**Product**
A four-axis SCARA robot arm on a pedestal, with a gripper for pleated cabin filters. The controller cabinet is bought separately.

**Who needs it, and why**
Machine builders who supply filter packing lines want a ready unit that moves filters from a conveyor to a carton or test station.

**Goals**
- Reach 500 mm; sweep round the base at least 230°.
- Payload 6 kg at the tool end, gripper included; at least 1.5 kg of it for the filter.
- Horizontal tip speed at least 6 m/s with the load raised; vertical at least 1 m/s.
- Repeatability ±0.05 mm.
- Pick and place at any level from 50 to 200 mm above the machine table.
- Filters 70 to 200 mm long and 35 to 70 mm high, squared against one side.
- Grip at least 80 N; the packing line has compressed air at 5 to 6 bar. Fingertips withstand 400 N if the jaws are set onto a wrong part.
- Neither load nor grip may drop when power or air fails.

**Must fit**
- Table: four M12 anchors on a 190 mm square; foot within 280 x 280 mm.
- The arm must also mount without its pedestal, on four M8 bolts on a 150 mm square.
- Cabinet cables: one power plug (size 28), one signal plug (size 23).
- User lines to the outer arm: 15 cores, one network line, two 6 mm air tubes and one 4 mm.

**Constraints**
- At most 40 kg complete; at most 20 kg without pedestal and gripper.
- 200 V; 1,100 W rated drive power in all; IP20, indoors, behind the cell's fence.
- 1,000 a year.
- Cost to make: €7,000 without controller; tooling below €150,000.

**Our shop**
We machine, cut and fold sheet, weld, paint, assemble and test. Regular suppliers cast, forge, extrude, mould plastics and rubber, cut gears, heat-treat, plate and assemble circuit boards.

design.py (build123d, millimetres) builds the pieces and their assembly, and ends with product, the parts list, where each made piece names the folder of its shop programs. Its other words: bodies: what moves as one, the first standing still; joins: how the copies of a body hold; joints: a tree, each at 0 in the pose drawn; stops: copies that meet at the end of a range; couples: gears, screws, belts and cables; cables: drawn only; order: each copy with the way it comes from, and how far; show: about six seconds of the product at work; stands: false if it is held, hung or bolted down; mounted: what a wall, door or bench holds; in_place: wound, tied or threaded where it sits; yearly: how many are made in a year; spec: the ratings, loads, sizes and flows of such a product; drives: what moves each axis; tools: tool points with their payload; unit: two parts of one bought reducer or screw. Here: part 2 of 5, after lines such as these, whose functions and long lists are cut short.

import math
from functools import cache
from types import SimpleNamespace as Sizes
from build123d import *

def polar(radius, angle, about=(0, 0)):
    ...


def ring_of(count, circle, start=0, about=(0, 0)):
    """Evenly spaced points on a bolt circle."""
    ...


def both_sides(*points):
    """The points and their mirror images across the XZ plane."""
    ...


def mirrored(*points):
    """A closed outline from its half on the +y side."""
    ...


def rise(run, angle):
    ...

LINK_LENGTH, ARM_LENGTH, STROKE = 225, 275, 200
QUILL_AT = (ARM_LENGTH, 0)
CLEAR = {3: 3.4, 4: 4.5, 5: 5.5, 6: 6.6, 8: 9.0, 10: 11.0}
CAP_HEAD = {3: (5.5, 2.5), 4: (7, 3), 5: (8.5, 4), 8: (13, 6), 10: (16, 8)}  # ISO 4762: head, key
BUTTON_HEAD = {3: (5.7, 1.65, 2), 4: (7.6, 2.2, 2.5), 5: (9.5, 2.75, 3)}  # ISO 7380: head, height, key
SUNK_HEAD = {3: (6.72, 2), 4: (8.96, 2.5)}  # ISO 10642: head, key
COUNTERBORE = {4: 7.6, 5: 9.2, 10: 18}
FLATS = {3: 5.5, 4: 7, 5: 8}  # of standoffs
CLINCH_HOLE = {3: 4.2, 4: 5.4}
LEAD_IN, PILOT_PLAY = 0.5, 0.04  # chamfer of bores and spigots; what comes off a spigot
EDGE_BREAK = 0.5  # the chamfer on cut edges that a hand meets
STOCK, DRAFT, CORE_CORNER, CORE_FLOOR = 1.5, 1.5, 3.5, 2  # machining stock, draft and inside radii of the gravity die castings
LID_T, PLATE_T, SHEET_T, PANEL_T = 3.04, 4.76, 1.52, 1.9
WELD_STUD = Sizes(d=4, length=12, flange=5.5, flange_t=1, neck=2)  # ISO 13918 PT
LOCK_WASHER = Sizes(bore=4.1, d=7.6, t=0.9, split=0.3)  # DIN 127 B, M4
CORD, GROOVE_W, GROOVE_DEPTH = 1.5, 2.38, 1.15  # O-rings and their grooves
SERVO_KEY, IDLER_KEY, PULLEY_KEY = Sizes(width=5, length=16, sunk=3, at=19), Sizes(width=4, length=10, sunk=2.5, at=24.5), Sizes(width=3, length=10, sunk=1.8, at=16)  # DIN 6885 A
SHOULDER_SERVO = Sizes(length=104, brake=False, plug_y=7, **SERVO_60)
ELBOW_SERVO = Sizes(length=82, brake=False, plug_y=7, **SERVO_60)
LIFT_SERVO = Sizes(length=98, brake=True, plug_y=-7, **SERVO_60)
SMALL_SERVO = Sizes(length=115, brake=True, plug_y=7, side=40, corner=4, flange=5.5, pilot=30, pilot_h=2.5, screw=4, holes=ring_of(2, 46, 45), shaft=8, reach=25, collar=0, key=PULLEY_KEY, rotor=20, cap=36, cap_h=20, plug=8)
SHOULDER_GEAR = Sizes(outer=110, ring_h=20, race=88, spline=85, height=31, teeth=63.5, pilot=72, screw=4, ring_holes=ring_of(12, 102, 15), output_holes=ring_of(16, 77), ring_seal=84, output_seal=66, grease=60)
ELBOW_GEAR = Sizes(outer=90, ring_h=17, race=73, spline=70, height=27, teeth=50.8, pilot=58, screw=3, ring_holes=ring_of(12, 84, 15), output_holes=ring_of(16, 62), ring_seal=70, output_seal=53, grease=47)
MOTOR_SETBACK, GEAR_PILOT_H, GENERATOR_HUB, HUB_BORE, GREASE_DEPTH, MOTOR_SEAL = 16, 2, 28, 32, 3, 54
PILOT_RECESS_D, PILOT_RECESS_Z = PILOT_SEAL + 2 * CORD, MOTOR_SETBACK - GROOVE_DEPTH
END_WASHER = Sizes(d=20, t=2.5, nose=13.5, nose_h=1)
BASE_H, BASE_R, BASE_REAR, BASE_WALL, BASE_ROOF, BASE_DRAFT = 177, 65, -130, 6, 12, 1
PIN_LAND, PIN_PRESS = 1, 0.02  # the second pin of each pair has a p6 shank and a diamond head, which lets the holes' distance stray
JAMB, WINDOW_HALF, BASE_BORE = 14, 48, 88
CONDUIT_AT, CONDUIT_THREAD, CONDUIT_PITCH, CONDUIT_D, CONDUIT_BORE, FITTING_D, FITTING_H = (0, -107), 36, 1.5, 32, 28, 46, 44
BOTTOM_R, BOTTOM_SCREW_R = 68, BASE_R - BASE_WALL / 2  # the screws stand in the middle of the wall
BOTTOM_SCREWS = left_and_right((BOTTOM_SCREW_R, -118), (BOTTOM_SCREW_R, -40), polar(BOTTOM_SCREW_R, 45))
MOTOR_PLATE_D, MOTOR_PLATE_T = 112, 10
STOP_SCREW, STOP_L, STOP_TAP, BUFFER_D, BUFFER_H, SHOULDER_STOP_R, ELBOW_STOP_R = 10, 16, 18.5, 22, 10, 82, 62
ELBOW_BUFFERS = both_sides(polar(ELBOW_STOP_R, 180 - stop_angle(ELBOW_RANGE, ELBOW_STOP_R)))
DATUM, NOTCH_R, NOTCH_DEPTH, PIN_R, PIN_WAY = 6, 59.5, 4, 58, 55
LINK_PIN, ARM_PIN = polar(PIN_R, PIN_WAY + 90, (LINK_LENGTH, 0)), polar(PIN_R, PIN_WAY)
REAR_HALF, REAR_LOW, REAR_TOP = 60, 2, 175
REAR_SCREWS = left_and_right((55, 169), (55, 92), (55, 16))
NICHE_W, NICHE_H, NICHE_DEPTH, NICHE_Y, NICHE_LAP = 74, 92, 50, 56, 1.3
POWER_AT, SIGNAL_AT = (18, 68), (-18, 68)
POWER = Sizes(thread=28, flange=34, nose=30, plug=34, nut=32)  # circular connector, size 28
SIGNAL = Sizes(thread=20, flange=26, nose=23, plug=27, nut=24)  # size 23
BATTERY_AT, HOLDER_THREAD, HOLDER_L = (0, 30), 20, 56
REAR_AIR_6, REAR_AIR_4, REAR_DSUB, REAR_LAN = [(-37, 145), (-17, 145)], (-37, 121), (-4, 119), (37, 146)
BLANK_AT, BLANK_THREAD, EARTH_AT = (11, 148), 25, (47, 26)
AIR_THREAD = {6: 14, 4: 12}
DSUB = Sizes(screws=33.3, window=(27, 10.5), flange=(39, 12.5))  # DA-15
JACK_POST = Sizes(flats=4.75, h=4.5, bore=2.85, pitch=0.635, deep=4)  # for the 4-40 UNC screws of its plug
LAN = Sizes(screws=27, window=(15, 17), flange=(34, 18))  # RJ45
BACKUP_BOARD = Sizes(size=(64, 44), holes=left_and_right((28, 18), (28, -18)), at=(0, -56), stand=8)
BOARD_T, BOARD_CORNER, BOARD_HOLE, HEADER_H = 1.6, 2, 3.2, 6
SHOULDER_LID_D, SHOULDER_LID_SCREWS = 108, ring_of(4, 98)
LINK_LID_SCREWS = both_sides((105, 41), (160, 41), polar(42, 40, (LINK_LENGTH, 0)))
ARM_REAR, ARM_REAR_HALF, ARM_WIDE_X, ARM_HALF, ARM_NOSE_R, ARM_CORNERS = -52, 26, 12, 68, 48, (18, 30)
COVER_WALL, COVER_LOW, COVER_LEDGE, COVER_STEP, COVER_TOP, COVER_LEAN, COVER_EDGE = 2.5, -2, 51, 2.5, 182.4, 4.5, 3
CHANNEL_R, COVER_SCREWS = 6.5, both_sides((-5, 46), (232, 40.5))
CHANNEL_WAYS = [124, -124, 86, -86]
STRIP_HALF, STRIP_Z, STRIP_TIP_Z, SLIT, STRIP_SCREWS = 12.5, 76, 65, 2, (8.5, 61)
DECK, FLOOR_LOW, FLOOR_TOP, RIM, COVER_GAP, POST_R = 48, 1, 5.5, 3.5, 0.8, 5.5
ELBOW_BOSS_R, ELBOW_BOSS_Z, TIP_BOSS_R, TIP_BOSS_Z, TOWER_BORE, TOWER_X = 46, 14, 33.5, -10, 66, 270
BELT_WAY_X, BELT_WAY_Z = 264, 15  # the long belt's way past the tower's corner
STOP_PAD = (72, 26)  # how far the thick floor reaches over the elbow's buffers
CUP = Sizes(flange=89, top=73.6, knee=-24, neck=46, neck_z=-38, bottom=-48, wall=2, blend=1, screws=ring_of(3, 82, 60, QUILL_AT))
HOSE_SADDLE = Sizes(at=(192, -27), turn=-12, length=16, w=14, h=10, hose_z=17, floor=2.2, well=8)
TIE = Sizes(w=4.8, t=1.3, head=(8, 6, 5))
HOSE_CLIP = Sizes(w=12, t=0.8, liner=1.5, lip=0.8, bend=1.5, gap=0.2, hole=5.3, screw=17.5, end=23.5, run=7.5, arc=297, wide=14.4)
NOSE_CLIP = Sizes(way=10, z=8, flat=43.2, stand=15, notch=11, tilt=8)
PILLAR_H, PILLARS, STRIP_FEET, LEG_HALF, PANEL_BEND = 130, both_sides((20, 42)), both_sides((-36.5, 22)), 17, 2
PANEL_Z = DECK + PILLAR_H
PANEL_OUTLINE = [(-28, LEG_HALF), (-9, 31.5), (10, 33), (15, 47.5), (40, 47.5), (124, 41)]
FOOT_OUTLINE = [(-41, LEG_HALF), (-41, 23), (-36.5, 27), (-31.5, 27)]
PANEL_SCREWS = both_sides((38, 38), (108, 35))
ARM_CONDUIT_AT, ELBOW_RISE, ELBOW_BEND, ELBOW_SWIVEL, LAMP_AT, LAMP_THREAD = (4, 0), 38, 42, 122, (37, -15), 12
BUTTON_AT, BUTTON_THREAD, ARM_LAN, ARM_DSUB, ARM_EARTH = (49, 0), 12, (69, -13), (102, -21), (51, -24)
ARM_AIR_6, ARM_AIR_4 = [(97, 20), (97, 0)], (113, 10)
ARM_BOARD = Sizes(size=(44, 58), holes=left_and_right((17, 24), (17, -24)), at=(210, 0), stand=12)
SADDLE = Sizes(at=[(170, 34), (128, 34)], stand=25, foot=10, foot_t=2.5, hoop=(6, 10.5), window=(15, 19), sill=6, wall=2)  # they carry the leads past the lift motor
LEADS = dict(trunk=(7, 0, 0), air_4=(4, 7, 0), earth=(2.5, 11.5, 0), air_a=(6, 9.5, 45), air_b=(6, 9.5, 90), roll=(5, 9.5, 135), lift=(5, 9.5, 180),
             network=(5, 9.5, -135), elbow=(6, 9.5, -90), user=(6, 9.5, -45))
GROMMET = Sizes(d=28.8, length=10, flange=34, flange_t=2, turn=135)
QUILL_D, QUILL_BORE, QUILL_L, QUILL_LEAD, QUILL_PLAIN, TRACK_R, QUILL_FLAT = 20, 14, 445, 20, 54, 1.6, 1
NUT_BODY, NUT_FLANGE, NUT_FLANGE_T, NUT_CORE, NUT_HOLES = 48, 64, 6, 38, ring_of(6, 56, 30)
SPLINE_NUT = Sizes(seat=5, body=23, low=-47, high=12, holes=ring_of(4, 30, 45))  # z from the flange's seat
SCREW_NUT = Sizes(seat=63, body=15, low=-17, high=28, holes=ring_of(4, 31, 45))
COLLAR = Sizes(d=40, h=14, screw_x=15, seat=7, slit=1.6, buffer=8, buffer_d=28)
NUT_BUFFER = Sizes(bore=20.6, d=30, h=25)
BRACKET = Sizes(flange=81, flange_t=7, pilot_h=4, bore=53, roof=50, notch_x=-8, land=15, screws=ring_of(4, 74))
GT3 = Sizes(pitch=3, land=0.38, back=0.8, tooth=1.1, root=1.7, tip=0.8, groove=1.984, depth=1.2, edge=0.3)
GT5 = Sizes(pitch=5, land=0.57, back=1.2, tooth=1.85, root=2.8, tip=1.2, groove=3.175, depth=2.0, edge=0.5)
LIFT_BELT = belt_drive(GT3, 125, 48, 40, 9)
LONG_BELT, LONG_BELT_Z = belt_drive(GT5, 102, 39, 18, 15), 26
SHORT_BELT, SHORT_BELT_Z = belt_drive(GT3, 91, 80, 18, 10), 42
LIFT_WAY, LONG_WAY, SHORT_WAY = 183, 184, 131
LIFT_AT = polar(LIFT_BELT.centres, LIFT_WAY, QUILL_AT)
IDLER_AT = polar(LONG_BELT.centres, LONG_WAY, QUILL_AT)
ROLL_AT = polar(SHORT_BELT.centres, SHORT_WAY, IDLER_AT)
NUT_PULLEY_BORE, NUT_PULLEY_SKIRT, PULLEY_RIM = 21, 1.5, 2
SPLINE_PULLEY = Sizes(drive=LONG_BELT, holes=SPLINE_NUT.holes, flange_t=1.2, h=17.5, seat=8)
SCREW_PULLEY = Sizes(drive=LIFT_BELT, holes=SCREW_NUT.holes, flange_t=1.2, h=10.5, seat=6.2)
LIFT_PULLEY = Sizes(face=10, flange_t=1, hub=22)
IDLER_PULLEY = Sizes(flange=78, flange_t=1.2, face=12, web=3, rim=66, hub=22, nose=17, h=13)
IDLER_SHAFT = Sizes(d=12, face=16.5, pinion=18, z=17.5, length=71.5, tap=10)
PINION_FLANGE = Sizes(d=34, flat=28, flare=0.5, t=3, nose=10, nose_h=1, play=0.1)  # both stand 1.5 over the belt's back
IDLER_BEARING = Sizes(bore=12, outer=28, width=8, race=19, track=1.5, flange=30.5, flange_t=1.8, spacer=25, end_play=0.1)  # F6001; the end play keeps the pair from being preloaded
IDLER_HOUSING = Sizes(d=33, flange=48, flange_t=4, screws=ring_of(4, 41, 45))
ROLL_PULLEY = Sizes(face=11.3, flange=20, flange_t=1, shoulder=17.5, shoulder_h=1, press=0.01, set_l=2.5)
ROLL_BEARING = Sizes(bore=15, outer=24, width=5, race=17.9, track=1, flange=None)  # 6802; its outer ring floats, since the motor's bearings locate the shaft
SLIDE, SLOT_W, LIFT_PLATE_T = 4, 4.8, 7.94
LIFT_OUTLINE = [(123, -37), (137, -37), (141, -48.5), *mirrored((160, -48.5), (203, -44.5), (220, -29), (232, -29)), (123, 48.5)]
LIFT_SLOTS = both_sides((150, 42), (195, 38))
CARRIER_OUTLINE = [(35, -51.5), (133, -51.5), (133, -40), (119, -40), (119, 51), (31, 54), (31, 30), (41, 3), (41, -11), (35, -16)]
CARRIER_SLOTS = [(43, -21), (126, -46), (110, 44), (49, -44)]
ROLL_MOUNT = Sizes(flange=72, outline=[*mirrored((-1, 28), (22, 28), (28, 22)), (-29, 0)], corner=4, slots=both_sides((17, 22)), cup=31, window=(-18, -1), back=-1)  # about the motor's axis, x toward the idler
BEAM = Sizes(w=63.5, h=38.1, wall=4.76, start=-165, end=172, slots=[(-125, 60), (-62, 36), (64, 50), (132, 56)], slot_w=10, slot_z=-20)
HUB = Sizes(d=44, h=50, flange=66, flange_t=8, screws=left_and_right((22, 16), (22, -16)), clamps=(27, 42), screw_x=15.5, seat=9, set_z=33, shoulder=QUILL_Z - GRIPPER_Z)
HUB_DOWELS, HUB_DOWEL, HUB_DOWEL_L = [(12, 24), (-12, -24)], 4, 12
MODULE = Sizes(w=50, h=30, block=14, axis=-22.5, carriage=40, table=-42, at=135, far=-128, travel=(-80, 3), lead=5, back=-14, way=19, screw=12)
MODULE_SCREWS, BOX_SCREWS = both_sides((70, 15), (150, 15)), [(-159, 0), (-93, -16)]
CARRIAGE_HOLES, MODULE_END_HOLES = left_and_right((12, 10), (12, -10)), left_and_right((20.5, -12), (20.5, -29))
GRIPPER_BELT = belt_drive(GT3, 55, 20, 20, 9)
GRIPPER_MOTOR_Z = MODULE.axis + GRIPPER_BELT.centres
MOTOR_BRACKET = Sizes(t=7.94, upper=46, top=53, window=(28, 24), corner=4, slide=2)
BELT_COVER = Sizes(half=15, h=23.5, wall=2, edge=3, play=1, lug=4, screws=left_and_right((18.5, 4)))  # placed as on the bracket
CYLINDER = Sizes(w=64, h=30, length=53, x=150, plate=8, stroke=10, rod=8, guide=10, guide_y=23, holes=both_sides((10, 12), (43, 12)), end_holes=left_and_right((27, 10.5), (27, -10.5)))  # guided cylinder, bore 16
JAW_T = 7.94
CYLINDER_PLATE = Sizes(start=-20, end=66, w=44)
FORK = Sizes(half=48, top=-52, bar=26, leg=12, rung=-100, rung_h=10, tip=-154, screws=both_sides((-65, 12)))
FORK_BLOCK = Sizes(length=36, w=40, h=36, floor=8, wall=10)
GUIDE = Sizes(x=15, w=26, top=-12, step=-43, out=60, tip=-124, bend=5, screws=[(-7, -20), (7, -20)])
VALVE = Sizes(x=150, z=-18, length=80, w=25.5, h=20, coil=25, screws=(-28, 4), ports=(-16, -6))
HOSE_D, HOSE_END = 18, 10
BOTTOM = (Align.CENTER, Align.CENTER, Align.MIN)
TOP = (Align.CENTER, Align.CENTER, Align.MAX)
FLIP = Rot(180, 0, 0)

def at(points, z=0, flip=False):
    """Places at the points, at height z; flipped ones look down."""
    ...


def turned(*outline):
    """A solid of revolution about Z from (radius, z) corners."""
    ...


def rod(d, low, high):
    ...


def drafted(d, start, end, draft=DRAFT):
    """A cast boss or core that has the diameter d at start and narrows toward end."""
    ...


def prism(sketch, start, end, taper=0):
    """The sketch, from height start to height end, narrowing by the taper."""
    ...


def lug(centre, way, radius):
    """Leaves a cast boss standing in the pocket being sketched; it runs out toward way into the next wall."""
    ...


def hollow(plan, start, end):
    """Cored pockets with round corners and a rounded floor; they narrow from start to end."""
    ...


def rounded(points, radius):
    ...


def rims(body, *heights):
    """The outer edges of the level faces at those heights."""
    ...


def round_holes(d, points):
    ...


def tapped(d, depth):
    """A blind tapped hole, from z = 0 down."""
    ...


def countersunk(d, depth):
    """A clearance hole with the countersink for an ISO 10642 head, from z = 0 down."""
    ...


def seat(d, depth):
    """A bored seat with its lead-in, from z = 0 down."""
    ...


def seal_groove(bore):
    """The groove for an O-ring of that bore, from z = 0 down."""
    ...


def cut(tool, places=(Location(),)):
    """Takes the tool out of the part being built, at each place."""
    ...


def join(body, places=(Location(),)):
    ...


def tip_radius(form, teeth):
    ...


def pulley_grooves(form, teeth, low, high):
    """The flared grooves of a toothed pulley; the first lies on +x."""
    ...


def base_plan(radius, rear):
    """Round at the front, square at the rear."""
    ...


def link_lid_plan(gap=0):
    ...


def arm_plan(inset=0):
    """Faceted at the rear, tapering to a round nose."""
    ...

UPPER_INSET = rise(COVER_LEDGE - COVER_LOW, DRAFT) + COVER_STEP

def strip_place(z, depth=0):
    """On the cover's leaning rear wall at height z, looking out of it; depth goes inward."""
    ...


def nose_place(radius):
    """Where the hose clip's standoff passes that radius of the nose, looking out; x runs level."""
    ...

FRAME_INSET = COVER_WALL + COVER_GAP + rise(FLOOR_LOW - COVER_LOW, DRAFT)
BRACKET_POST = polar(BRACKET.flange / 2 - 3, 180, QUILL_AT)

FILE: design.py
# Each post: its place, and the way in which a web ties it to the rim
POSTS = [*zip(COVER_SCREWS, CHANNEL_WAYS), *zip(PILLARS, (90, -90)), *zip(STRIP_FEET, (150, -150)), *zip(LIFT_SLOTS, (90, -90, 90, -90)), *zip(CARRIER_SLOTS, (None, -90, 90, -90))]


def motor_pad():
    with BuildSketch() as pad:
        RectangleRounded(ELBOW_SERVO.side, ELBOW_SERVO.side, 8)
    return pad.sketch


def buffer_pad():
    with BuildSketch() as pad:
        SlotCenterPoint((ELBOW_BUFFERS[0][0], 0), ELBOW_BUFFERS[0], BUFFER_D + 1)
    return pad.sketch


def frame_outside():
    """The casting's outer form, with stock on the deck and on the pads underneath."""
    with BuildPart() as body:
        add(prism(arm_plan(FRAME_INSET), FLOOR_LOW, DECK + STOCK, DRAFT))
        add(drafted(ELBOW_GEAR.outer + 1, FLOOR_LOW, -STOCK))
        add(drafted(ELBOW_GEAR.pilot + 2 * STOCK, -STOCK, -GEAR_PILOT_H - STOCK))
        add(prism(buffer_pad(), FLOOR_LOW, -STOCK, DRAFT))
        join(drafted(2 * TIP_BOSS_R, FLOOR_LOW, TIP_BOSS_Z), at([QUILL_AT]))
    return body.part


def frame_core():
    """The tray's hollow, round its bosses and posts, and the cored holes for both axes."""
    top, inset = DECK + STOCK, FRAME_INSET + rise(DECK - FLOOR_LOW, DRAFT) + RIM
    with BuildSketch() as tray:
        add(arm_plan(inset))
        split(bisect_by=Plane.YZ.offset(TOWER_X), keep=Keep.BOTTOM)
        for centre, way in POSTS:
            if way is not None:
                lug(centre, way, POST_R - (centre in STRIP_FEET))
    with BuildSketch() as beside_elbow:
        add(tray.sketch)
        with Locations((ELBOW_BOSS_R, 0)):
            Rectangle(4 * ELBOW_BOSS_R, 4 * ELBOW_BOSS_R, align=(Align.MAX, Align.CENTER), mode=Mode.SUBTRACT)
        RectangleRounded(2 * STOP_PAD[0], 2 * STOP_PAD[1], STOP_SCREW, mode=Mode.SUBTRACT)
    with BuildPart() as core:
        add(hollow(tray.sketch, top, ELBOW_BOSS_Z))
        add(hollow(beside_elbow.sketch, top, FLOOR_TOP))
        cut(drafted(TOWER_BORE + 2 * STOCK, FLOOR_TOP, FLOOR_TOP + 1), at([QUILL_AT]))
        join(drafted(TOWER_BORE - 2 * STOCK, top, FLOOR_TOP + 1, DRAFT / 2), at([QUILL_AT]))
        cut(prism(motor_pad(), ELBOW_BOSS_Z, MOTOR_SETBACK + STOCK, DRAFT))
        cut(drafted(2 * POST_R + 2, ELBOW_BOSS_Z, top), at([centre for centre, way in POSTS if way is None]))
        cut(drafted(2 * POST_R + 5, FLOOR_TOP, top), at([BRACKET_POST]))
        add(drafted(ELBOW_SERVO.pilot - 2 * STOCK, MOTOR_SETBACK + STOCK, -GEAR_PILOT_H - STOCK))
        join(drafted(NUT_BODY - 2 * STOCK, FLOOR_TOP + 1, TIP_BOSS_Z), at([QUILL_AT]))
    return core.part


FRAME_DECK_HOLES = [centre for centre, _ in POSTS] + [(ARM_LENGTH + x, y) for x, y in BRACKET.screws]


def gear_seat(gear):
    """The face under a strain wave gear, with the spigot that centres it, from z = 0 up."""
    r = (gear.pilot - PILOT_PLAY) / 2
    return [(r, 0), (r, GEAR_PILOT_H - LEAD_IN), (r - LEAD_IN, GEAR_PILOT_H)]


def make_arm_frame():
    tip = Pos(*QUILL_AT)
    with BuildPart() as frame:
        add(frame_outside())
        cut(frame_core())
        split(bisect_by=Plane.XY.offset(DECK), keep=Keep.BOTTOM)
        # Elbow: gear and wave generator from below, motor from above
        reach = ELBOW_STOP_R + BUFFER_D
        cut(turned((0, GEAR_PILOT_H), *gear_seat(ELBOW_GEAR)[::-1], (reach, 0), (reach, 5), (0, 5)), [FLIP])
        cut(seal_groove(ELBOW_GEAR.ring_seal), [FLIP])
        cut(tapped(ELBOW_GEAR.screw, 9), at(ELBOW_GEAR.ring_holes, flip=True))
        cut(rod(STOP_SCREW, 0, ELBOW_BOSS_Z), at(ELBOW_BUFFERS))
        cut(rod(DATUM, 0, ELBOW_BOSS_Z), at([ARM_PIN]))
        cut(prism(motor_pad(), MOTOR_SETBACK, MOTOR_SETBACK + STOCK))
        cut(rod(PILOT_RECESS_D, PILOT_RECESS_Z, MOTOR_SETBACK))
        cut(seat(ELBOW_SERVO.pilot, PILOT_RECESS_Z + GEAR_PILOT_H), [Pos(0, 0, PILOT_RECESS_Z)])
        cut(tapped(ELBOW_SERVO.screw, 9), at(ELBOW_SERVO.holes, MOTOR_SETBACK))
        # Tip: the seats of the spline nut and of the screw nut's bracket lie in line
        cut(seat(TOWER_BORE, DECK - SPLINE_NUT.seat), [tip * Pos(0, 0, DECK)])
        cut(block((BELT_WAY_X, ARM_LENGTH), (-TOWER_BORE / 2, 0), (BELT_WAY_Z, DECK)))  # the long belt's outer strand leaves along this tangent
        cut(seat(NUT_BODY, SPLINE_NUT.seat - TIP_BOSS_Z), [tip * Pos(0, 0, SPLINE_NUT.seat)])
        cut(rod(4, TIP_BOSS_Z, SPLINE_NUT.seat), [tip * p for p in at(NUT_HOLES)])
        cut(tapped(3, 7), at(CUP.screws, FLOOR_LOW, flip=True))
        cut(tapped(4, 11), at(FRAME_DECK_HOLES, DECK))
        # The hose clip's standoff stands on a flat
        cut(block((-ARM_NOSE_R, ARM_NOSE_R), (-NOSE_CLIP.z, NOSE_CLIP.notch / 2), (0, RIM)), [nose_place(NOSE_CLIP.flat)])
        cut(rod(5, TOWER_BORE / 2 - 1 - NOSE_CLIP.flat, 0), [nose_place(NOSE_CLIP.flat)])
    return frame.part


# ---------------------------------------------------------------- Turned pieces of the drives


def motor_plate_outline():
    """(radius, z) corners; z = 0 is the face under the gear."""
    spigot, rim, bore, pilot = (BASE_BORE - PILOT_PLAY) / 2, MOTOR_PLATE_D / 2, HUB_BORE / 2, SHOULDER_SERVO.pilot / 2
    low, recess = -MOTOR_SETBACK, -MOTOR_SETBACK + SHOULDER_SERVO.pilot_h + 0.5
    return [(bore, GEAR_PILOT_H), *gear_seat(SHOULDER_GEAR)[::-1], (rim - LEAD_IN, 0), (rim, -LEAD_IN), (rim, -MOTOR_PLATE_T), (spigot, -MOTOR_PLATE_T),
            (spigot, low + LEAD_IN), (spigot - LEAD_IN, low), (pilot + LEAD_IN, low), (pilot, low + LEAD_IN), (pilot, recess), (bore, recess)]


def make_shoulder_motor_plate():
    with BuildPart() as plate:
        add(turned(*motor_plate_outline()))
        cut(seal_groove(SHOULDER_GEAR.ring_seal))
        cut(seal_groove(MOTOR_SEAL), [Pos(0, 0, -MOTOR_SETBACK) * FLIP])
        cut(rod(CLEAR[SHOULDER_GEAR.screw], -MOTOR_PLATE_T, 0), at(SHOULDER_GEAR.ring_holes))
        cut(tapped(SHOULDER_SERVO.screw, 9), at(SHOULDER_SERVO.holes, -MOTOR_SETBACK, flip=True))
    return plate.part


def end_washer_outline():
    w, bore = END_WASHER, CLEAR[5] / 2
    return [(bore, -w.nose_h), (w.nose / 2, -w.nose_h), (w.nose / 2, 0), (w.d / 2, 0), (w.d / 2, w.t - LEAD_IN), (w.d / 2 - LEAD_IN, w.t), (bore, w.t)]


def make_end_washer():
    """Holds a wave generator, or the lift's pulley, on the end of a motor's shaft."""
    return turned(*end_washer_outline())


def bracket_outline():
    """(radius, z) corners; z = 0 lies on the frame's deck."""
    b, tube, spigot, top = BRACKET, TOWER_BORE / 2, (TOWER_BORE - PILOT_PLAY) / 2, SCREW_NUT.seat - DECK
    return [(b.bore / 2, -b.pilot_h), (spigot - LEAD_IN, -b.pilot_h), (spigot, LEAD_IN - b.pilot_h), (spigot, 0), (b.flange / 2, 0), (b.flange / 2, b.flange_t), (tube, b.flange_t),
            (tube, top), (NUT_BODY / 2 + LEAD_IN, top), (NUT_BODY / 2, top - LEAD_IN), (NUT_BODY / 2, b.roof - DECK), (b.bore / 2, b.roof - DECK)]


def make_nut_bracket():
    """Its spigot lies in the tower's wall, and with a land on the post toward the elbow; both are bored in one pass, so it is held to 0.03 every way."""
    b = BRACKET
    with BuildPart() as bracket:
        add(turned(*bracket_outline()))
        with Locations(*both_sides((b.notch_x, b.land + b.flange / 4))):  # a way for each strand of the lift belt
            Box(b.flange, b.flange / 2, b.pilot_h, align=(Align.MAX, Align.CENTER, Align.MAX), mode=Mode.SUBTRACT)
        cut(rod(CLEAR[4], 0, b.flange_t), at(b.screws))
        cut(tapped(4, 8), at(NUT_HOLES, SCREW_NUT.seat - DECK))
    return bracket.part


def nut_recess():
    """(radius, z) corners of a nut pulley's inside; z = 0 lies on the nut, and the skirt centres the pulley on it."""
    core = NUT_CORE / 2
    return [(NUT_PULLEY_BORE / 2, 0), (core, 0), (core, LEAD_IN - NUT_PULLEY_SKIRT), (core + LEAD_IN, -NUT_PULLEY_SKIRT)]


def spline_pulley_outline():
    p, hub, tip = SPLINE_PULLEY, NUT_CORE / 2 + 4, tip_radius(GT5, LONG_BELT.first)
    return [*nut_recess(), (hub, -NUT_PULLEY_SKIRT), (hub, 0), (tip + PULLEY_RIM, 0), (tip + PULLEY_RIM, p.flange_t), (tip, p.flange_t), (tip, p.h), (NUT_PULLEY_BORE / 2, p.h)]


def screw_pulley_outline():
    """It hangs under its nut, so its flange is at the far end."""
    p, tip = SCREW_PULLEY, tip_radius(GT3, LIFT_BELT.first)
    return [*nut_recess(), (tip, -NUT_PULLEY_SKIRT), (tip, p.h - p.flange_t), (tip + PULLEY_RIM, p.h - p.flange_t), (tip + PULLEY_RIM, p.h), (NUT_PULLEY_BORE / 2, p.h)]


def nut_pulley(p, outline, low, high):
    with BuildPart() as pulley:
        add(turned(*outline))
        cut(pulley_grooves(p.drive.form, p.drive.first, low, high))
        cut(rod(CLEAR[4], 0, p.h), at(p.holes))
        cut(rod(COUNTERBORE[4], p.seat, p.h), at(p.holes))
    return pulley.part


def make_spline_pulley():
    return nut_pulley(SPLINE_PULLEY, spline_pulley_outline(), SPLINE_PULLEY.flange_t, SPLINE_PULLEY.h)


def make_screw_pulley():
    return nut_pulley(SCREW_PULLEY, screw_pulley_outline(), -NUT_PULLEY_SKIRT, SCREW_PULLEY.h - SCREW_PULLEY.flange_t)


def idler_pulley_outline():
    p, tip, bore = IDLER_PULLEY, tip_radius(GT3, SHORT_BELT.first), IDLER_SHAFT.d / 2
    return [(bore, LEAD_IN), (bore + LEAD_IN, 0), (p.flange / 2, 0), (p.flange / 2, p.flange_t), (tip, p.flange_t), (tip, p.face), (p.rim / 2, p.face), (p.rim / 2, p.web), (p.hub / 2, p.web),
            (p.hub / 2, p.face), (p.nose / 2, p.face), (p.nose / 2, p.h), (bore, p.h)]


def keyway_top(key, bore):
    return bore / 2 + key.width - key.sunk + 0.2


def keyway(key, bore, length):
    """The slot for a parallel key in a hub, on +x."""
    with BuildPart() as slot:
        Box(keyway_top(key, bore), key.width, length, align=(Align.MIN, Align.CENTER, Align.MIN))
    return slot.part


def key_seat(key, shaft):
    """A parallel key with round ends, as it lies in the +x side of a shaft."""
    with BuildPart() as body:
        with BuildSketch(Plane.YZ.offset(shaft / 2 - key.sunk)):
            with Locations((0, key.at)):
                SlotOverall(key.length, key.width, rotation=90)
        extrude(amount=key.width)
    return body.part


def make_idler_pulley():
    p = IDLER_PULLEY
    with BuildPart() as pulley:
        add(turned(*idler_pulley_outline()))
        cut(pulley_grooves(GT3, SHORT_BELT.first, p.flange_t, p.face))
        cut(keyway(IDLER_KEY, IDLER_SHAFT.d, p.h))
    return pulley.part


def idler_shaft_outline():
    s, f, tip, r = IDLER_SHAFT, PINION_FLANGE, tip_radius(GT5, LONG_BELT.second), (IDLER_SHAFT.d - PILOT_PLAY / 4) / 2
    return [(0, 0), (tip, 0), (tip, s.face), (f.flat / 2, s.face), (f.d / 2, s.face + f.flare), (f.d / 2, s.pinion), (r, s.pinion), (r, s.length - LEAD_IN), (r - LEAD_IN, s.length), (0, s.length)]


def make_idler_shaft():
    """The long belt's pinion is cut on the shaft, under a flared flange; the lower flange is screwed on."""
    s, f = IDLER_SHAFT, PINION_FLANGE
    with BuildPart() as shaft:
        add(turned(*idler_shaft_outline()))
        cut(pulley_grooves(GT5, LONG_BELT.second, 0, s.face))
        cut(key_seat(IDLER_KEY, s.d))
        cut(rod(f.nose, 0, f.nose_h + LEAD_IN))
        cut(tapped(5, s.tap), [Pos(0, 0, s.length), FLIP])
    return shaft.part


def pinion_flange_outline():
    """z = 0 lies on the pinion's end, in which its nose centres it."""
    f, bore = PINION_FLANGE, CLEAR[5] / 2
    nose = (f.nose - f.play) / 2
    return [(bore, -f.nose_h), (nose - LEAD_IN, -f.nose_h), (nose, LEAD_IN - f.nose_h), (nose, 0), (f.flat / 2, 0), (f.d / 2, f.flare), (f.d / 2, f.t - LEAD_IN), (f.d / 2 - LEAD_IN, f.t), (bore, f.t)]


def make_pinion_flange():
    return turned(*pinion_flange_outline())


ROLL_JOURNAL = ROLL_PULLEY.face + ROLL_PULLEY.flange_t + ROLL_PULLEY.shoulder_h
ROLL_PULLEY_L = ROLL_JOURNAL + ROLL_BEARING.width


def roll_pulley_outline():
    """z = 0 is the end toward the motor, where a collar on the shaft is its second flange."""
    p, tip, bore, journal, end = ROLL_PULLEY, tip_radius(GT3, SHORT_BELT.second), SMALL_SERVO.shaft / 2, (ROLL_BEARING.bore + ROLL_PULLEY.press) / 2, ROLL_PULLEY_L
    return [(bore, LEAD_IN), (bore + LEAD_IN, 0), (tip, 0), (tip, p.face), (p.flange / 2, p.face), (p.flange / 2, p.face + p.flange_t), (p.shoulder / 2, p.face + p.flange_t), (p.shoulder / 2, ROLL_JOURNAL),
            (journal, ROLL_JOURNAL), (journal, end - LEAD_IN), (journal - LEAD_IN, end), (bore, end)]


def make_roll_pulley():
    """The key on +x drives it; its set screw lies opposite, under the roots of the teeth."""
    p = ROLL_PULLEY
    with BuildPart() as pulley:
        add(turned(*roll_pulley_outline()))
        cut(pulley_grooves(GT3, SHORT_BELT.second, 0, p.face))
        cut(keyway(PULLEY_KEY, SMALL_SERVO.shaft, ROLL_PULLEY_L))
        cut(rod(3, 0, p.flange), [Pos(0, 0, p.face / 2) * Rot(0, -90, 0)])
    return pulley.part


IDLER_LOW = IDLER_SHAFT.z + IDLER_SHAFT.pinion + IDLER_PULLEY.h  # the lower bearing's underside
IDLER_TOP = IDLER_LOW + 2 * IDLER_BEARING.width + IDLER_BEARING.spacer
SLIDE_TOP, LIFT_TOP = DECK + PLATE_T, DECK + LIFT_PLATE_T
LIFT_BELT_Z = LIFT_TOP - LIFT_SERVO.collar - LIFT_PULLEY.flange_t - LIFT_PULLEY.face / 2


def idler_housing_outline():
    """(radius, z) corners; z = 0 lies on the carrier. A flanged bearing goes into each end."""
    h, r, bore = IDLER_HOUSING, (IDLER_HOUSING.d - PILOT_PLAY) / 2, IDLER_BEARING.outer / 2
    low, top = IDLER_LOW + IDLER_BEARING.flange_t - SLIDE_TOP, IDLER_TOP - IDLER_BEARING.flange_t - IDLER_BEARING.end_play - SLIDE_TOP
    return [(bore, low + LEAD_IN), (bore + LEAD_IN, low), (r - LEAD_IN, low), (r, low + LEAD_IN), (r, 0), (h.flange / 2, 0), (h.flange / 2, h.flange_t), (h.d / 2, h.flange_t), (h.d / 2, top), (bore + LEAD_IN, top), (bore, top - LEAD_IN)]


def make_idler_housing():
    with BuildPart() as housing:
        add(turned(*idler_housing_outline()))
        cut(rod(CLEAR[4], 0, IDLER_HOUSING.flange_t), at(IDLER_HOUSING.screws))
    return housing.part


ROLL_PULLEY_Z = SHORT_BELT_Z + ROLL_PULLEY.face / 2
ROLL_CUP_END = ROLL_PULLEY_Z - ROLL_PULLEY_L - SLIDE_TOP
ROLL_MOTOR_HOLES = ring_of(2, 2 * math.hypot(*SMALL_SERVO.holes[0]))


def roll_mount_outline():
    """(radius, z) corners; z = 0 lies on the carrier. The motor's pilot and the bearing's seat are in line."""
    m, bore, pilot, low = ROLL_MOUNT, ROLL_BEARING.outer / 2, SMALL_SERVO.pilot / 2, ROLL_CUP_END
    recess = PLATE_T - SMALL_SERVO.pilot_h - LEAD_IN
    return [(bore, low + LEAD_IN), (bore + LEAD_IN, low), (m.cup / 2 - LEAD_IN, low), (m.cup / 2, low + LEAD_IN), (m.cup / 2, 0), (m.flange / 2, 0), (m.flange / 2, PLATE_T),
            (pilot + LEAD_IN, PLATE_T), (pilot, PLATE_T - LEAD_IN), (pilot, recess), (bore, recess)]


def roll_mount_plan():
    return rounded(ROLL_MOUNT.outline, ROLL_MOUNT.corner)


def make_roll_motor_mount():
    """It slides on the carrier with motor, pulley and bearing, to tension the short belt, which leaves by the window."""
    m = ROLL_MOUNT
    with BuildPart() as mount:
        add(turned(*roll_mount_outline()))
        with BuildSketch(Plane.XY.offset(ROLL_CUP_END)):
            add(roll_mount_plan())
            slots(m.slots, 0)
        extrude(amount=PLATE_T - ROLL_CUP_END, mode=Mode.INTERSECT)
        cut(block((m.back, m.cup), (-m.cup, m.cup), m.window))
        cut(rod(SMALL_SERVO.screw, 0, PLATE_T), at(ROLL_MOTOR_HOLES))
    return mount.part


def clamp_screw_hole(d, head_seat, reach):
    """Along y across a slit in the XZ plane: counterbore and clearance on +y, thread on -y."""
    with BuildPart() as hole:
        with Locations(Rot(-90, 0, 0)):
            add(turned((0, -reach), (d / 2, -reach), (d / 2, 0), (CLEAR[d] / 2, 0), (CLEAR[d] / 2, head_seat), (COUNTERBORE[d] / 2, head_seat), (COUNTERBORE[d] / 2, reach), (0, reach)))
    return hole.part


def quill_bore(length):
    r = QUILL_D / 2
    return [(r + LEAD_IN, length), (r, length - LEAD_IN), (r, LEAD_IN), (r + LEAD_IN, 0)]


def collar_outline():
    r, h = COLLAR.d / 2, COLLAR.h
    return [(r - LEAD_IN, 0), (r, LEAD_IN), (r, h - LEAD_IN), (r - LEAD_IN, h), *quill_bore(h)]


def make_stop_collar():
    c = COLLAR
    with BuildPart() as collar:
        add(turned(*collar_outline()))
        Box(c.d, c.slit, c.h, align=(Align.MIN, Align.CENTER, Align.MIN), mode=Mode.SUBTRACT)
        cut(clamp_screw_hole(4, c.seat, c.d / 2), [Pos(c.screw_x, 0, c.h / 2)])
    return collar.part


# ---------------------------------------------------------------- Plates and sheet metal


def slots(points, way):
    """Slots for M4 screws, which let a plate slide to tension its belt."""
    with Locations(*points):
        SlotCenterToCenter(SLIDE, SLOT_W, rotation=way, mode=Mode.SUBTRACT)


def shifted(points, by):
    return [(x + by[0], y + by[1]) for x, y in points]


LIFT_ORIGIN = (-LIFT_AT[0], -LIFT_AT[1])  # the lift's plate is drawn about the motor's axis
LIFT_PLATE_SLOTS, LIFT_PLATE_M4 = shifted(LIFT_SLOTS, LIFT_ORIGIN), shifted(SADDLE.at, LIFT_ORIGIN)
LIFT_PLATE_M3 = shifted(shifted(ARM_BOARD.holes, ARM_BOARD.at), LIFT_ORIGIN)


def lift_motor_blank():
    return rounded(shifted(LIFT_OUTLINE, LIFT_ORIGIN), 4)


def make_lift_motor_plate():
    """It slides to tension the lift belt, leads the motor's heat into the frame, and keeps the leads off the belts."""
    with BuildPart() as plate:
        with BuildSketch():
            add(lift_motor_blank())
            slots(LIFT_PLATE_SLOTS, LIFT_WAY)
        extrude(amount=LIFT_PLATE_T)
        cut(seat(LIFT_SERVO.pilot, LIFT_PLATE_T), [Pos(0, 0, LIFT_PLATE_T)])
        for d, points in ((LIFT_SERVO.screw, LIFT_SERVO.holes), (4, LIFT_PLATE_M4), (3, LIFT_PLATE_M3)):
            cut(rod(d, 0, LIFT_PLATE_T), at(points))
    return plate.part


CARRIER_ORIGIN = (-IDLER_AT[0], -IDLER_AT[1])  # the carrier is drawn about the idler's axis
CARRIER_M4 = IDLER_HOUSING.screws + [polar(y, SHORT_WAY - 90, polar(SHORT_BELT.centres - x, SHORT_WAY)) for x, y in ROLL_MOUNT.slots]


def carrier_blank():
    with BuildSketch() as blank:
        add(rounded(shifted(CARRIER_OUTLINE, CARRIER_ORIGIN), 4))
        slots(shifted(CARRIER_SLOTS, CARRIER_ORIGIN), LONG_WAY)
        with Locations(*shifted([ROLL_AT], CARRIER_ORIGIN)):
            SlotCenterToCenter(SLIDE, ROLL_MOUNT.cup + 1, rotation=SHORT_WAY, mode=Mode.SUBTRACT)
    return blank.sketch


def make_roll_carrier():
    """It slides to tension the long belt; the motor's mount slides on it for the short one."""
    with BuildPart() as plate:
        add(prism(carrier_blank(), 0, PLATE_T))
        cut(seat(IDLER_HOUSING.d, PLATE_T), [Pos(0, 0, PLATE_T)])
        cut(rod(4, 0, PLATE_T), at(CARRIER_M4))
    return plate.part


def shoulder_lid_blank():
    with BuildSketch() as blank:
        Circle(SHOULDER_LID_D / 2)
    return blank.sketch


def bottom_blank():
    return base_plan(BOTTOM_R, BASE_REAR)


def lid(blank, screws, outside_up):
    with BuildPart() as body:
        add(prism(blank, 0, LID_T))
        cut(countersunk(3, LID_T), at(screws, LID_T) if outside_up else at(screws, flip=True))
    return body.part


def make_shoulder_lid():
    return lid(shoulder_lid_blank(), SHOULDER_LID_SCREWS, True)


def make_link_lid():
    return lid(link_lid_plan(), LINK_LID_SCREWS, False)


BACKUP_SCREWS = shifted(BACKUP_BOARD.holes, BACKUP_BOARD.at)


def make_bottom_plate():
    return lid(bottom_blank(), BOTTOM_SCREWS + BACKUP_SCREWS, False)


def socket_screws(socket, centre, way):
    return [polar(socket.screws / 2, way + turn, centre) for turn in (0, 180)]


def user_cutouts(air_6, air_4, dsub, lan, lan_way):
    """Three air unions, the 15-pin socket and the network socket."""
    round_holes(AIR_THREAD[6] + 0.3, air_6)
    round_holes(AIR_THREAD[4] + 0.3, [air_4])
    for socket, centre, way in ((DSUB, dsub, 0), (LAN, lan, lan_way)):
        with Locations(centre):
            RectangleRounded(*socket.window, 1, rotation=way, mode=Mode.SUBTRACT)
        round_holes(CLEAR[3], socket_screws(socket, centre, way))


def connector_blank():
    with BuildSketch() as blank:
        with Locations((0, (REAR_LOW + REAR_TOP) / 2)):
            RectangleRounded(2 * REAR_HALF, REAR_TOP - REAR_LOW, 2)
        with Locations((0, NICHE_Y)):
            RectangleRounded(NICHE_W, NICHE_H, 1.5, mode=Mode.SUBTRACT)
        round_holes(CLEAR[4], REAR_SCREWS)
        round_holes(BLANK_THREAD + 0.3, [BLANK_AT])
        user_cutouts(REAR_AIR_6, REAR_AIR_4, REAR_DSUB, REAR_LAN, 90)
    return blank.sketch


def make_connector_plate():
    return prism(connector_blank(), 0, SHEET_T)


NICHE_HOLES = [(d + 0.3, shifted([centre], (0, -NICHE_Y))) for d, centre in ((POWER.thread, POWER_AT), (SIGNAL.thread, SIGNAL_AT), (HOLDER_THREAD, BATTERY_AT))]

def make_connector_niche():
    """A folded tray, welded behind the connector plate, in which the controller's plugs sit. Its depth is."""
    t, r = SHEET_T, SHEET_T
    with BuildPart() as niche:
        Box(NICHE_W - 2 * r, NICHE_H - 2 * r, t, align=BOTTOM)
        for turn, half, width in ((0, NICHE_W / 2, NICHE_H), (90, NICHE_H / 2, NICHE_W), (180, NICHE_W / 2, NICHE_H), (270, NICHE_H / 2, NICHE_W)):
            with BuildSketch(Plane.XZ.rotated((0, 0, turn))):
                with Locations((half - r, t + r)):
                    Circle(t + r)
                    Circle(r, mode=Mode.SUBTRACT)
                    Rectangle(t + r, t + r, align=(Align.MIN, Align.MAX), mode=Mode.INTERSECT)
            extrude(amount=width / 2 - r, both=True)
            with Locations(Rot(0, 0, turn) * Pos(half, 0, t + r)):
                Box(t, width - 2 * r, NICHE_DEPTH - t - r, align=(Align.MIN, Align.CENTER, Align.MIN))
                with Locations((0, 0, t)):  # the walls nearly close the corners
                    Box(t, width - 2 * r + 2 * NICHE_LAP, NICHE_DEPTH - 2 * t - r, align=(Align.MIN, Align.CENTER, Align.MIN))
        for d, points in NICHE_HOLES:
            cut(rod(d, 0, t), at(points))
    return niche.part


def leg_x(z):
    """The outer face of the user panel's leaning leg, just inside the cover."""
    return ARM_REAR + UPPER_INSET + COVER_WALL + 0.1 + rise(z - COVER_LEDGE, COVER_LEAN)


PANEL_TOP_X = leg_x(PANEL_Z + PANEL_T) + rise(PANEL_BEND + PANEL_T, 45 - COVER_LEAN / 2)  # where the bends end
PANEL_FOOT_X = leg_x(DECK) + rise(PANEL_BEND + PANEL_T, 45 + COVER_LEAN / 2)


def panel_top_blank():
    with BuildSketch() as blank:
        Polygon(*mirrored((PANEL_TOP_X, LEG_HALF), *PANEL_OUTLINE), align=None)
        fillet([v for v in blank.vertices() if v.X > PANEL_TOP_X + 1], 2)
        round_holes(CONDUIT_THREAD + 0.5, [ARM_CONDUIT_AT])
        round_holes(LAMP_THREAD + 0.2, [LAMP_AT])
        round_holes(BUTTON_THREAD + 0.2, [BUTTON_AT])
        round_holes(CLEAR[4], [*PILLARS, ARM_EARTH])
        round_holes(CLINCH_HOLE[4], PANEL_SCREWS)
        user_cutouts(ARM_AIR_6, ARM_AIR_4, ARM_DSUB, ARM_LAN, 90)
    return blank.sketch


def panel_foot_blank():
    with BuildSketch() as blank:
        Polygon(*mirrored((PANEL_FOOT_X, LEG_HALF), *FOOT_OUTLINE), align=None)
        round_holes(CLEAR[4], STRIP_FEET)
    return blank.sketch


def bent_strip(corners, thickness, radius, width):
    """Sheet along (x, z) corners of its right-hand face, bent at the inner ones; it reaches width along y."""
    ways = [(Vector(*b) - Vector(*a)).normalized() for a, b in zip(corners, corners[1:])]
    lefts = [Vector(-w.Y, w.X) for w in ways]
    mitres = [lefts[0], *[(a + b) / (1 + a.dot(b)) for a, b in zip(lefts, lefts[1:])], lefts[-1]]
    right, left = [Vector(*c) for c in corners], [Vector(*c) + m * thickness for c, m in zip(corners, mitres)]
    with BuildPart() as strip:
        with BuildSketch(Plane.XZ) as side:
            Polygon(*right, *left[::-1], align=None)
            for k, (a, b) in enumerate(zip(ways, ways[1:]), 1):
                inner, outer = (left[k], right[k]) if a.cross(b).Z > 0 else (right[k], left[k])
                fillet(side.vertices().sort_by_distance(inner)[0], radius)
                fillet(side.vertices().sort_by_distance(outer)[0], radius + thickness)
        extrude(amount=width / 2, both=True)
    return strip.part


def make_user_panel():
    """Its leg is the dark strip in the cover's rear."""
    top, (y, z) = PANEL_Z + PANEL_T, STRIP_SCREWS
    with BuildPart() as panel:
        add(bent_strip([(PANEL_TOP_X + 0.2, top), (leg_x(top), top), (leg_x(DECK), DECK), (PANEL_FOOT_X + 0.2, DECK)], PANEL_T, PANEL_BEND, 2 * LEG_HALF))
        add(prism(panel_top_blank(), PANEL_Z, top))
        add(prism(panel_foot_blank(), DECK, DECK + PANEL_T))
        cut(rod(CLINCH_HOLE[4], -2 * COVER_WALL, 0), [strip_place(z) * Pos(0, side * y) for side in (1, -1)])
    return panel.part


def make_lead_grommet():
    """Pushed into a conduit fitting's tail, it is squeezed round the leads and takes their pull. z = 0 lies on the tail."""
    g, r = GROMMET, GROMMET.d / 2
    with BuildPart() as grommet:
        add(turned((0, -g.flange_t), (g.flange / 2, -g.flange_t), (g.flange / 2, 0), (r, 0), (r, g.length - 2), (r - LEAD_IN, g.length), (0, g.length)))
        for d, radius, angle in LEADS.values():
            cut(rod(d, -g.flange_t, g.length), at([polar(radius, angle)]))
    return grommet.part


def board(b):
    with BuildPart() as body:
        with BuildSketch():
            RectangleRounded(*b.size, BOARD_CORNER)
            round_holes(BOARD_HOLE, b.holes)
        extrude(amount=BOARD_T)
    return body.part


def make_backup_board():
    return board(BACKUP_BOARD)


def make_arm_board():
    return board(ARM_BOARD)


# ---------------------------------------------------------------- Gripper


def hub_outline():
    h, way = HUB, QUILL_BORE / 2
    rim = [(h.flange / 2 - EDGE_BREAK, 0), (h.flange / 2, EDGE_BREAK), (h.flange / 2, h.flange_t - EDGE_BREAK), (h.flange / 2 - EDGE_BREAK, h.flange_t)]
    return [*rim, (h.d / 2 + LEAD_IN, h.flange_t), (h.d / 2 + LEAD_IN, h.shoulder - 2 * LEAD_IN), (h.d / 2, h.shoulder - LEAD_IN),
            (h.d / 2, h.h - LEAD_IN), (h.d / 2 - LEAD_IN, h.h), *quill_bore(h.h)[:2], (QUILL_D / 2, h.shoulder), (way, h.shoulder), (way, LEAD_IN), (way + LEAD_IN, 0)]


def make_gripper_hub():
    """It clamps the 20 h7 tool end, which stands on its shoulder; a set screw meets the flat. The cross slit frees the jaws from the bolted flange."""
    h = HUB
    with BuildPart() as hub:
        add(turned(*hub_outline()))
        Box(h.flange, COLLAR.slit, h.h, align=(Align.MIN, Align.CENTER, Align.MIN), mode=Mode.SUBTRACT)
        with Locations((0, 0, h.shoulder)):
            Box(h.flange, h.flange, COLLAR.slit, align=(Align.MIN, Align.CENTER, Align.MIN), mode=Mode.SUBTRACT)
        cut(clamp_screw_hole(5, h.seat, h.d / 2), [Pos(h.screw_x, 0, z) for z in h.clamps])
        cut(rod(5, 0, h.d / 2), [Pos(0, 0, h.set_z) * Rot(-90, 0, 0)])
        cut(rod(CLEAR[5], 0, h.flange_t), at(h.screws))
        cut(rod(HUB_DOWEL, 0, h.flange_t), at(HUB_DOWELS))
    return hub.part


def make_gripper_beam():
    b = BEAM
    with BuildPart() as beam:
        with BuildSketch(Plane.YZ.offset(b.start)):
            Rectangle(b.w, b.h, align=(Align.CENTER, Align.MAX))
            with Locations((0, -b.wall)):
                Rectangle(b.w - 2 * b.wall, b.h, align=(Align.CENTER, Align.MAX), mode=Mode.SUBTRACT)
        extrude(amount=b.end - b.start)
        with BuildSketch(Plane.XZ):
            for x, length in b.slots:
                with Locations((x, b.slot_z)):
                    SlotOverall(length, b.slot_w)
        extrude(amount=b.w, mode=Mode.SUBTRACT)
        with BuildSketch(Plane.XZ):
            for x, length in b.slots[:-1]:
                with Locations((x, b.slot_z)):
                    SlotOverall(length, b.slot_w)
        extrude(amount=-b.w, mode=Mode.SUBTRACT)
        flanges = beam.faces().sort_by(Axis.Y)
        chamfer({*rims(beam, 0), *flanges[0].edges(), *flanges[-1].edges()}, EDGE_BREAK)
        cut(rod(CLEAR[5], -b.wall, 0), at(HUB.screws))
        cut(rod(HUB_DOWEL, -b.wall, 0), at(HUB_DOWELS))
        cut(rod(CLEAR[4], -b.wall, 0), at(MODULE_SCREWS + BOX_SCREWS))
        cut(rod(4, 0, b.w), [Pos(GUIDE.x + x, 0, z) * Rot(90, 0, 0) for x, z in GUIDE.screws])
        cut(rod(3, 0, b.w), [Pos(VALVE.x + x, 0, VALVE.z) * Rot(-90, 0, 0) for x in VALVE.screws])
    return beam.part


def motor_bracket_blank():
    """Seen from the gripper's motor end: x across, y up from the beam's top."""
    m = MOTOR_BRACKET
    with BuildSketch() as blank:
        add(rounded([(y, x) for x, y in mirrored((m.top, m.upper / 2), (0, m.upper / 2), (0, BEAM.w / 2), (-BEAM.h, BEAM.w / 2))], m.corner))
        with Locations((0, MODULE.axis)):
            RectangleRounded(*m.window, m.corner, mode=Mode.SUBTRACT)
    return blank.sketch


GRIPPER_MOTOR_HOLES = shifted([(-x, y) for x, y in SMALL_SERVO.holes], (0, GRIPPER_MOTOR_Z))


def make_gripper_motor_bracket():
    with BuildPart() as bracket:
        add(prism(motor_bracket_blank(), 0, MOTOR_BRACKET.t))
        with BuildSketch():
            with Locations(*MODULE_END_HOLES):
                SlotCenterToCenter(MOTOR_BRACKET.slide, SLOT_W, rotation=90)
        extrude(amount=MOTOR_BRACKET.t, mode=Mode.SUBTRACT)
        cut(seat(SMALL_SERVO.pilot, MOTOR_BRACKET.t), [Pos(0, GRIPPER_MOTOR_Z) * FLIP])
        cut(rod(SMALL_SERVO.screw, 0, MOTOR_BRACKET.t), at(GRIPPER_MOTOR_HOLES))
        cut(rod(3, 0, MOTOR_BRACKET.t), at(BELT_COVER.screws))
    return bracket.part


def belt_cover_form(wall=0):
    """The belt cover's outside; with a wall, the room inside it. It is longer than the belt, since the bracket slides."""
    b, top = BELT_COVER, BELT_COVER.h - wall
    with BuildSketch() as plan:
        with Locations((0, MODULE.axis + GRIPPER_BELT.centres / 2)):
            SlotCenterToCenter(GRIPPER_BELT.centres + b.play, 2 * (b.half - wall), rotation=90)
    with BuildPart() as form:
        add(prism(plan.sketch, 0, top, DRAFT))
        fillet(rims(form, top), b.edge - wall)
    return form.part


def make_belt_cover():
    """Closes in the width belt and its pulleys; z = 0 lies on the motor's bracket."""
    b = BELT_COVER
    x, y = b.screws[0]
    with BuildPart() as cover:
        add(belt_cover_form())
        with BuildSketch():
            with Locations((0, y)):
                SlotCenterToCenter(2 * x, 2 * b.lug)
        extrude(amount=b.wall)
        cut(belt_cover_form(b.wall))
        cut(rod(CLEAR[3], 0, b.wall), at(b.screws))
    return cover.part


def cylinder_plate_blank():
    p = CYLINDER_PLATE
    return rounded(mirrored((p.start, p.w / 2), (p.end, p.w / 2)), 4)


CYLINDER_SCREWS = shifted(CYLINDER.holes, (CYLINDER.x - MODULE.at, 0))


def make_cylinder_plate():
    """Hangs the cylinder under the near carriage."""
    with BuildPart() as plate:
        add(prism(cylinder_plate_blank(), 0, JAW_T))
        cut(countersunk(4, JAW_T), at(CARRIAGE_HOLES, flip=True))
        cut(rod(4, 0, JAW_T), at(CYLINDER_SCREWS))
    return plate.part


FORK_HOLES = [(y, z) for z, y in FORK.screws]


def fork_blank():
    """Seen along the beam: x across, y up from the beam's top."""
    f = FORK
    inner, under = f.half - f.leg, f.top - f.bar
    with BuildSketch() as blank:
        add(rounded([(y, x) for x, y in mirrored((f.top, f.half), (f.tip, f.half), (f.tip, inner), (f.rung - f.rung_h, inner))], 3))
        with Locations((0, (under + f.rung) / 2)):
            RectangleRounded(2 * inner, under - f.rung, 3, mode=Mode.SUBTRACT)
    return blank.sketch


def make_gripper_finger():
    with BuildPart() as finger:
        add(prism(fork_blank(), 0, JAW_T))
        cut(rod(CLEAR[4], 0, JAW_T), at(FORK_HOLES))
    return finger.part


def make_finger_block():
    """Holds the far finger under its carriage; z = 0 lies on the carriage."""
    b = FORK_BLOCK
    with BuildPart() as block:
        Box(b.length, b.w, b.floor, align=TOP)
        with Locations((b.length / 2, 0, 0)):
            Box(b.wall, b.w, b.h, align=(Align.MIN, Align.CENTER, Align.MAX))
        cut(rod(CLEAR[4], -b.floor, 0), at(CARRIAGE_HOLES))
        cut(rod(4, 0, b.wall), [Pos(b.length / 2, y, z - MODULE.table) * Rot(0, 90, 0) for y, z in FORK_HOLES])
    return block.part


def make_side_guide():
    """A side stop for a filter that reaches 32 mm or more up the fingers; x points away from the beam."""
    g, flank = GUIDE, BEAM.w / 2
    with BuildPart() as guide:
        add(bent_strip([(flank, g.top), (flank, g.step), (g.out, g.step), (g.out, g.tip)], PLATE_T, g.bend, g.w))
        cut(rod(CLEAR[4], 0, g.out), [Pos(0, y, z) * Rot(0, 90, 0) for y, z in g.screws])
    return guide.part


# ---------------------------------------------------------------- Standard parts


def tube(bore, d, low, high):
    return turned((bore / 2, low), (d / 2, low), (d / 2, high), (bore / 2, high))


def block(x, y, z):
    """A box between two values of each coordinate."""
    with BuildPart() as body:
        with Locations((sum(x) / 2, sum(y) / 2, sum(z) / 2)):
            Box(abs(x[1] - x[0]), abs(y[1] - y[0]), abs(z[1] - z[0]))
    return body.part


def hexagon(flats, low, high):
    with BuildSketch() as section:
        RegularPolygon(flats / 2, 6, major_radius=False)
    return prism(section.sketch, low, high)


def socket_screw(outline, key, low, high):
    with BuildPart() as screw:
        add(turned(*outline))
        cut(hexagon(key, low, high))
    return screw.part


@cache
def make_cap_screw(d, length):
    head, key = CAP_HEAD[d]
    return socket_screw([(0, -length), (d / 2, -length), (d / 2, 0), (head / 2, 0), (head / 2, 0.9 * d), (head / 2 - 0.1 * d, d), (0, d)], key, d / 2, d)


@cache
def make_button_screw(d, length):
    head, h, key = BUTTON_HEAD[d]
    return socket_screw([(0, -length), (d / 2, -length), (d / 2, 0), (head / 2, 0), (head / 2, 0.2 * h), (0.4 * head, 0.7 * h), (0.25 * head, h), (0, h)], key, 0.3 * h, h)


@cache
def make_sunk_screw(d, length):
    head, key = SUNK_HEAD[d]
    return socket_screw([(0, -length), (d / 2, -length), (d / 2, (d - head) / 2), (head / 2, 0), (0, 0)], key, -0.4 * d, 0)


@cache
def make_set_screw(d, length):
    return socket_screw([(0, -length), (0.3 * d, -length), (d / 2, 0.2 * d - length), (d / 2, 0), (0, 0)], d / 2, -0.4 * d, 0)


def make_washer(washer):
    return tube(washer.bore, washer.d, 0, washer.t)


@cache
def make_dowel(d, length):
    r, lead = d / 2, d / 10
    return turned((0, 0), (r - lead, 0), (r, lead), (r, length - lead), (r - lead, length), (0, length))


@cache
def make_diamond_pin(d, length, shank):
    """Round where it is pressed in; its head bears only on two lands, which lie across x."""
    with BuildPart() as pin:
        with BuildSketch(Plane.XY.offset(shank)):
            Circle((d - PILOT_PLAY) / 2)
            Polygon(*mirrored((-d / 3, d / 8), (-PIN_LAND / 2, d / 2), (PIN_LAND / 2, d / 2), (d / 3, d / 8)), align=None, mode=Mode.INTERSECT)
        extrude(amount=length - shank)
        add(rod(d + PIN_PRESS, 0, shank))
        add(make_dowel(d + PIN_PRESS, length), mode=Mode.INTERSECT)
    return pin.part


def make_weld_stud():
    s, r = WELD_STUD, WELD_STUD.d / 2
    return turned((0, 0), (s.flange / 2, 0), (s.flange / 2, s.flange_t), (r, s.flange_t), (r, s.length - LEAD_IN), (r - LEAD_IN, s.length), (0, s.length))


def make_jack_post():
    j = JACK_POST
    with BuildPart() as post:
        add(hexagon(j.flats, 0, j.h))
        add(rod(3, -STUD_L, 0))
        cut(rod(j.bore, j.h - j.deep, j.h))
    return post.part


def make_lock_washer():
    w = LOCK_WASHER
    with BuildPart() as washer:
        add(tube(w.bore, w.d, 0, w.t))
        cut(block((0, w.d), (-w.split / 2, w.split / 2), (0, w.t)))
    return washer.part


@cache
def make_nut(d, flats, h):
    with BuildPart() as nut:
        add(hexagon(flats, 0, h))
        cut(rod(d, 0, h))
    return nut.part


def make_ring_nut():
    with BuildPart() as nut:
        add(tube(BLANK_THREAD, 31, 0, 4))
        cut(block((14.2, 16), (-1.5, 1.5), (0, 4)), [Rot(0, 0, 90 * k) for k in range(4)])
    return nut.part


def make_clinch_nut():
    return turned((2, -0.9), (CLINCH_HOLE[4] / 2, -0.9), (CLINCH_HOLE[4] / 2, 0), (3.95, 0), (3.95, 2), (2, 2))


STUD_L, STANDOFF_DEPTH = 6, 8


@cache
def make_standoff(d, length, stud=STUD_L):
    with BuildPart() as standoff:
        add(hexagon(FLATS[d], 0, length))
        cut(rod(d, length - STANDOFF_DEPTH, length))
        if stud:
            add(rod(d, -stud, 0))
    return standoff.part


def make_key(key):
    with BuildSketch() as section:
        SlotOverall(key.length, key.width)
    return prism(section.sketch, 0, key.width)


def make_o_ring(bore):
    with BuildPart() as ring:
        Torus((bore + CORD) / 2, CORD / 2)
    return ring.part


def make_dust_seal():
    """A V-ring: it grips the elbow gear, and its lip runs on the link at z = 0."""
    r, press = 0.98 * ELBOW_GEAR.outer / 2, 0.5
    return turned((r, 1.5), (r + 3, -press), (r + 4.2, -press), (r + 3, 1.6), (r + 6, 1.6), (r + 6, 4.5), (r, 4.5))


def make_stop_buffer():
    """A ring stretched over a stop screw's head."""
    return tube(CAP_HEAD[STOP_SCREW][0] - 1, BUFFER_D, 0, BUFFER_H)


def make_collar_buffer():
    return tube(QUILL_D - 0.5, COLLAR.buffer_d, 0, COLLAR.buffer)


def make_nut_buffer():
    """Bonded on top of the screw nut; the upper collar lands on it."""
    return tube(NUT_BUFFER.bore, NUT_BUFFER.d, 0, NUT_BUFFER.h)


def make_wire_saddle():
    """The leads run along x through its hoop."""
    s, (w, h) = SADDLE, SADDLE.window
    with BuildPart() as saddle:
        with BuildSketch(Plane.YZ.offset(s.hoop[0])):
            RectangleRounded(w + 2 * s.wall, s.sill + h + s.wall, s.wall, align=(Align.CENTER, Align.MIN))
            with Locations((0, s.sill + h / 2)):
                RectangleRounded(w, h, s.wall, mode=Mode.SUBTRACT)
        extrude(amount=s.hoop[1] - s.hoop[0])
        add(block((-s.foot / 2, s.hoop[0]), (-s.foot / 2, s.foot / 2), (0, s.foot_t)))
        cut(rod(CLEAR[4], 0, s.foot_t))
    return saddle.part


ALONG_X = Rot(0, 90, 0)


def saddle_strap():
    bore = HOSE_D + 2.2
    with BuildPart() as strap:
        join(tube(bore, bore + 2 * TIE.t, -TIE.w / 2, TIE.w / 2), [Pos(0, 0, HOSE_SADDLE.hose_z - 1) * ALONG_X])
    return strap.part


def tie_head(start):
    """The ratchet head, from that distance out along +y; the strap's width lies along z."""
    w, length, h = TIE.head
    return block((-length / 2, length / 2), (start, start + h), (-w / 2, w / 2))


def make_hose_tie():
    """Round the hose and through its saddle; the hose runs along x."""
    with BuildPart() as tie:
        add(saddle_strap())
        join(tie_head(HOSE_D / 2 + TIE.t), [Pos(0, 0, HOSE_SADDLE.hose_z - 1) * ALONG_X])
    return tie.part


def make_hose_saddle():
    """Its screw's head lies under the tie."""
    s = HOSE_SADDLE
    with BuildPart() as saddle:
        Box(s.length, s.w, s.h, align=BOTTOM)
        fillet(saddle.edges().filter_by(Axis.Z), 2)
        cut(rod(HOSE_D + 0.2, -s.length, s.length), [Pos(0, 0, s.hose_z) * ALONG_X])
        cut(saddle_strap())
        cut(rod(s.well, s.floor, s.h))
        cut(rod(CLEAR[4], 0, s.floor))
    return saddle.part


HOSE_BESIDE = (CONDUIT_D + HOSE_D) / 2


def round_both(gap):
    """Round the conduit at the origin and the hose on +x."""
    big, small, turn = CONDUIT_D / 2 + gap, HOSE_D / 2 + gap, math.degrees(math.acos((CONDUIT_D - HOSE_D) / 2 / HOSE_BESIDE))
    (x1, y1), (x2, y2) = polar(big, turn), polar(small, turn, (HOSE_BESIDE, 0))
    with BuildSketch() as plan:
        with BuildLine():
            ThreePointArc((x1, y1), (-big, 0), (x1, -y1))
            Line((x1, -y1), (x2, -y2))
            ThreePointArc((x2, -y2), (HOSE_BESIDE + small, 0), (x2, y2))
            Line((x2, y2), (x1, y1))
        make_face()
    return plan.sketch


def make_conduit_tie():
    """Drawn tight, it lies between two of the conduit's ribs; both run along z."""
    with BuildPart() as tie:
        add(prism(round_both(TIE.t), -TIE.w / 2, TIE.w / 2))
        join(tie_head(CONDUIT_D / 2), [Rot(0, 0, 90)])
        cut(prism(round_both(0), -TIE.w / 2, TIE.w / 2))
    return tie.part


CLIP_AXIS = HOSE_D / 2 + HOSE_CLIP.liner + HOSE_CLIP.t
CLIP_LEGS = 2 * HOSE_CLIP.t + HOSE_CLIP.gap
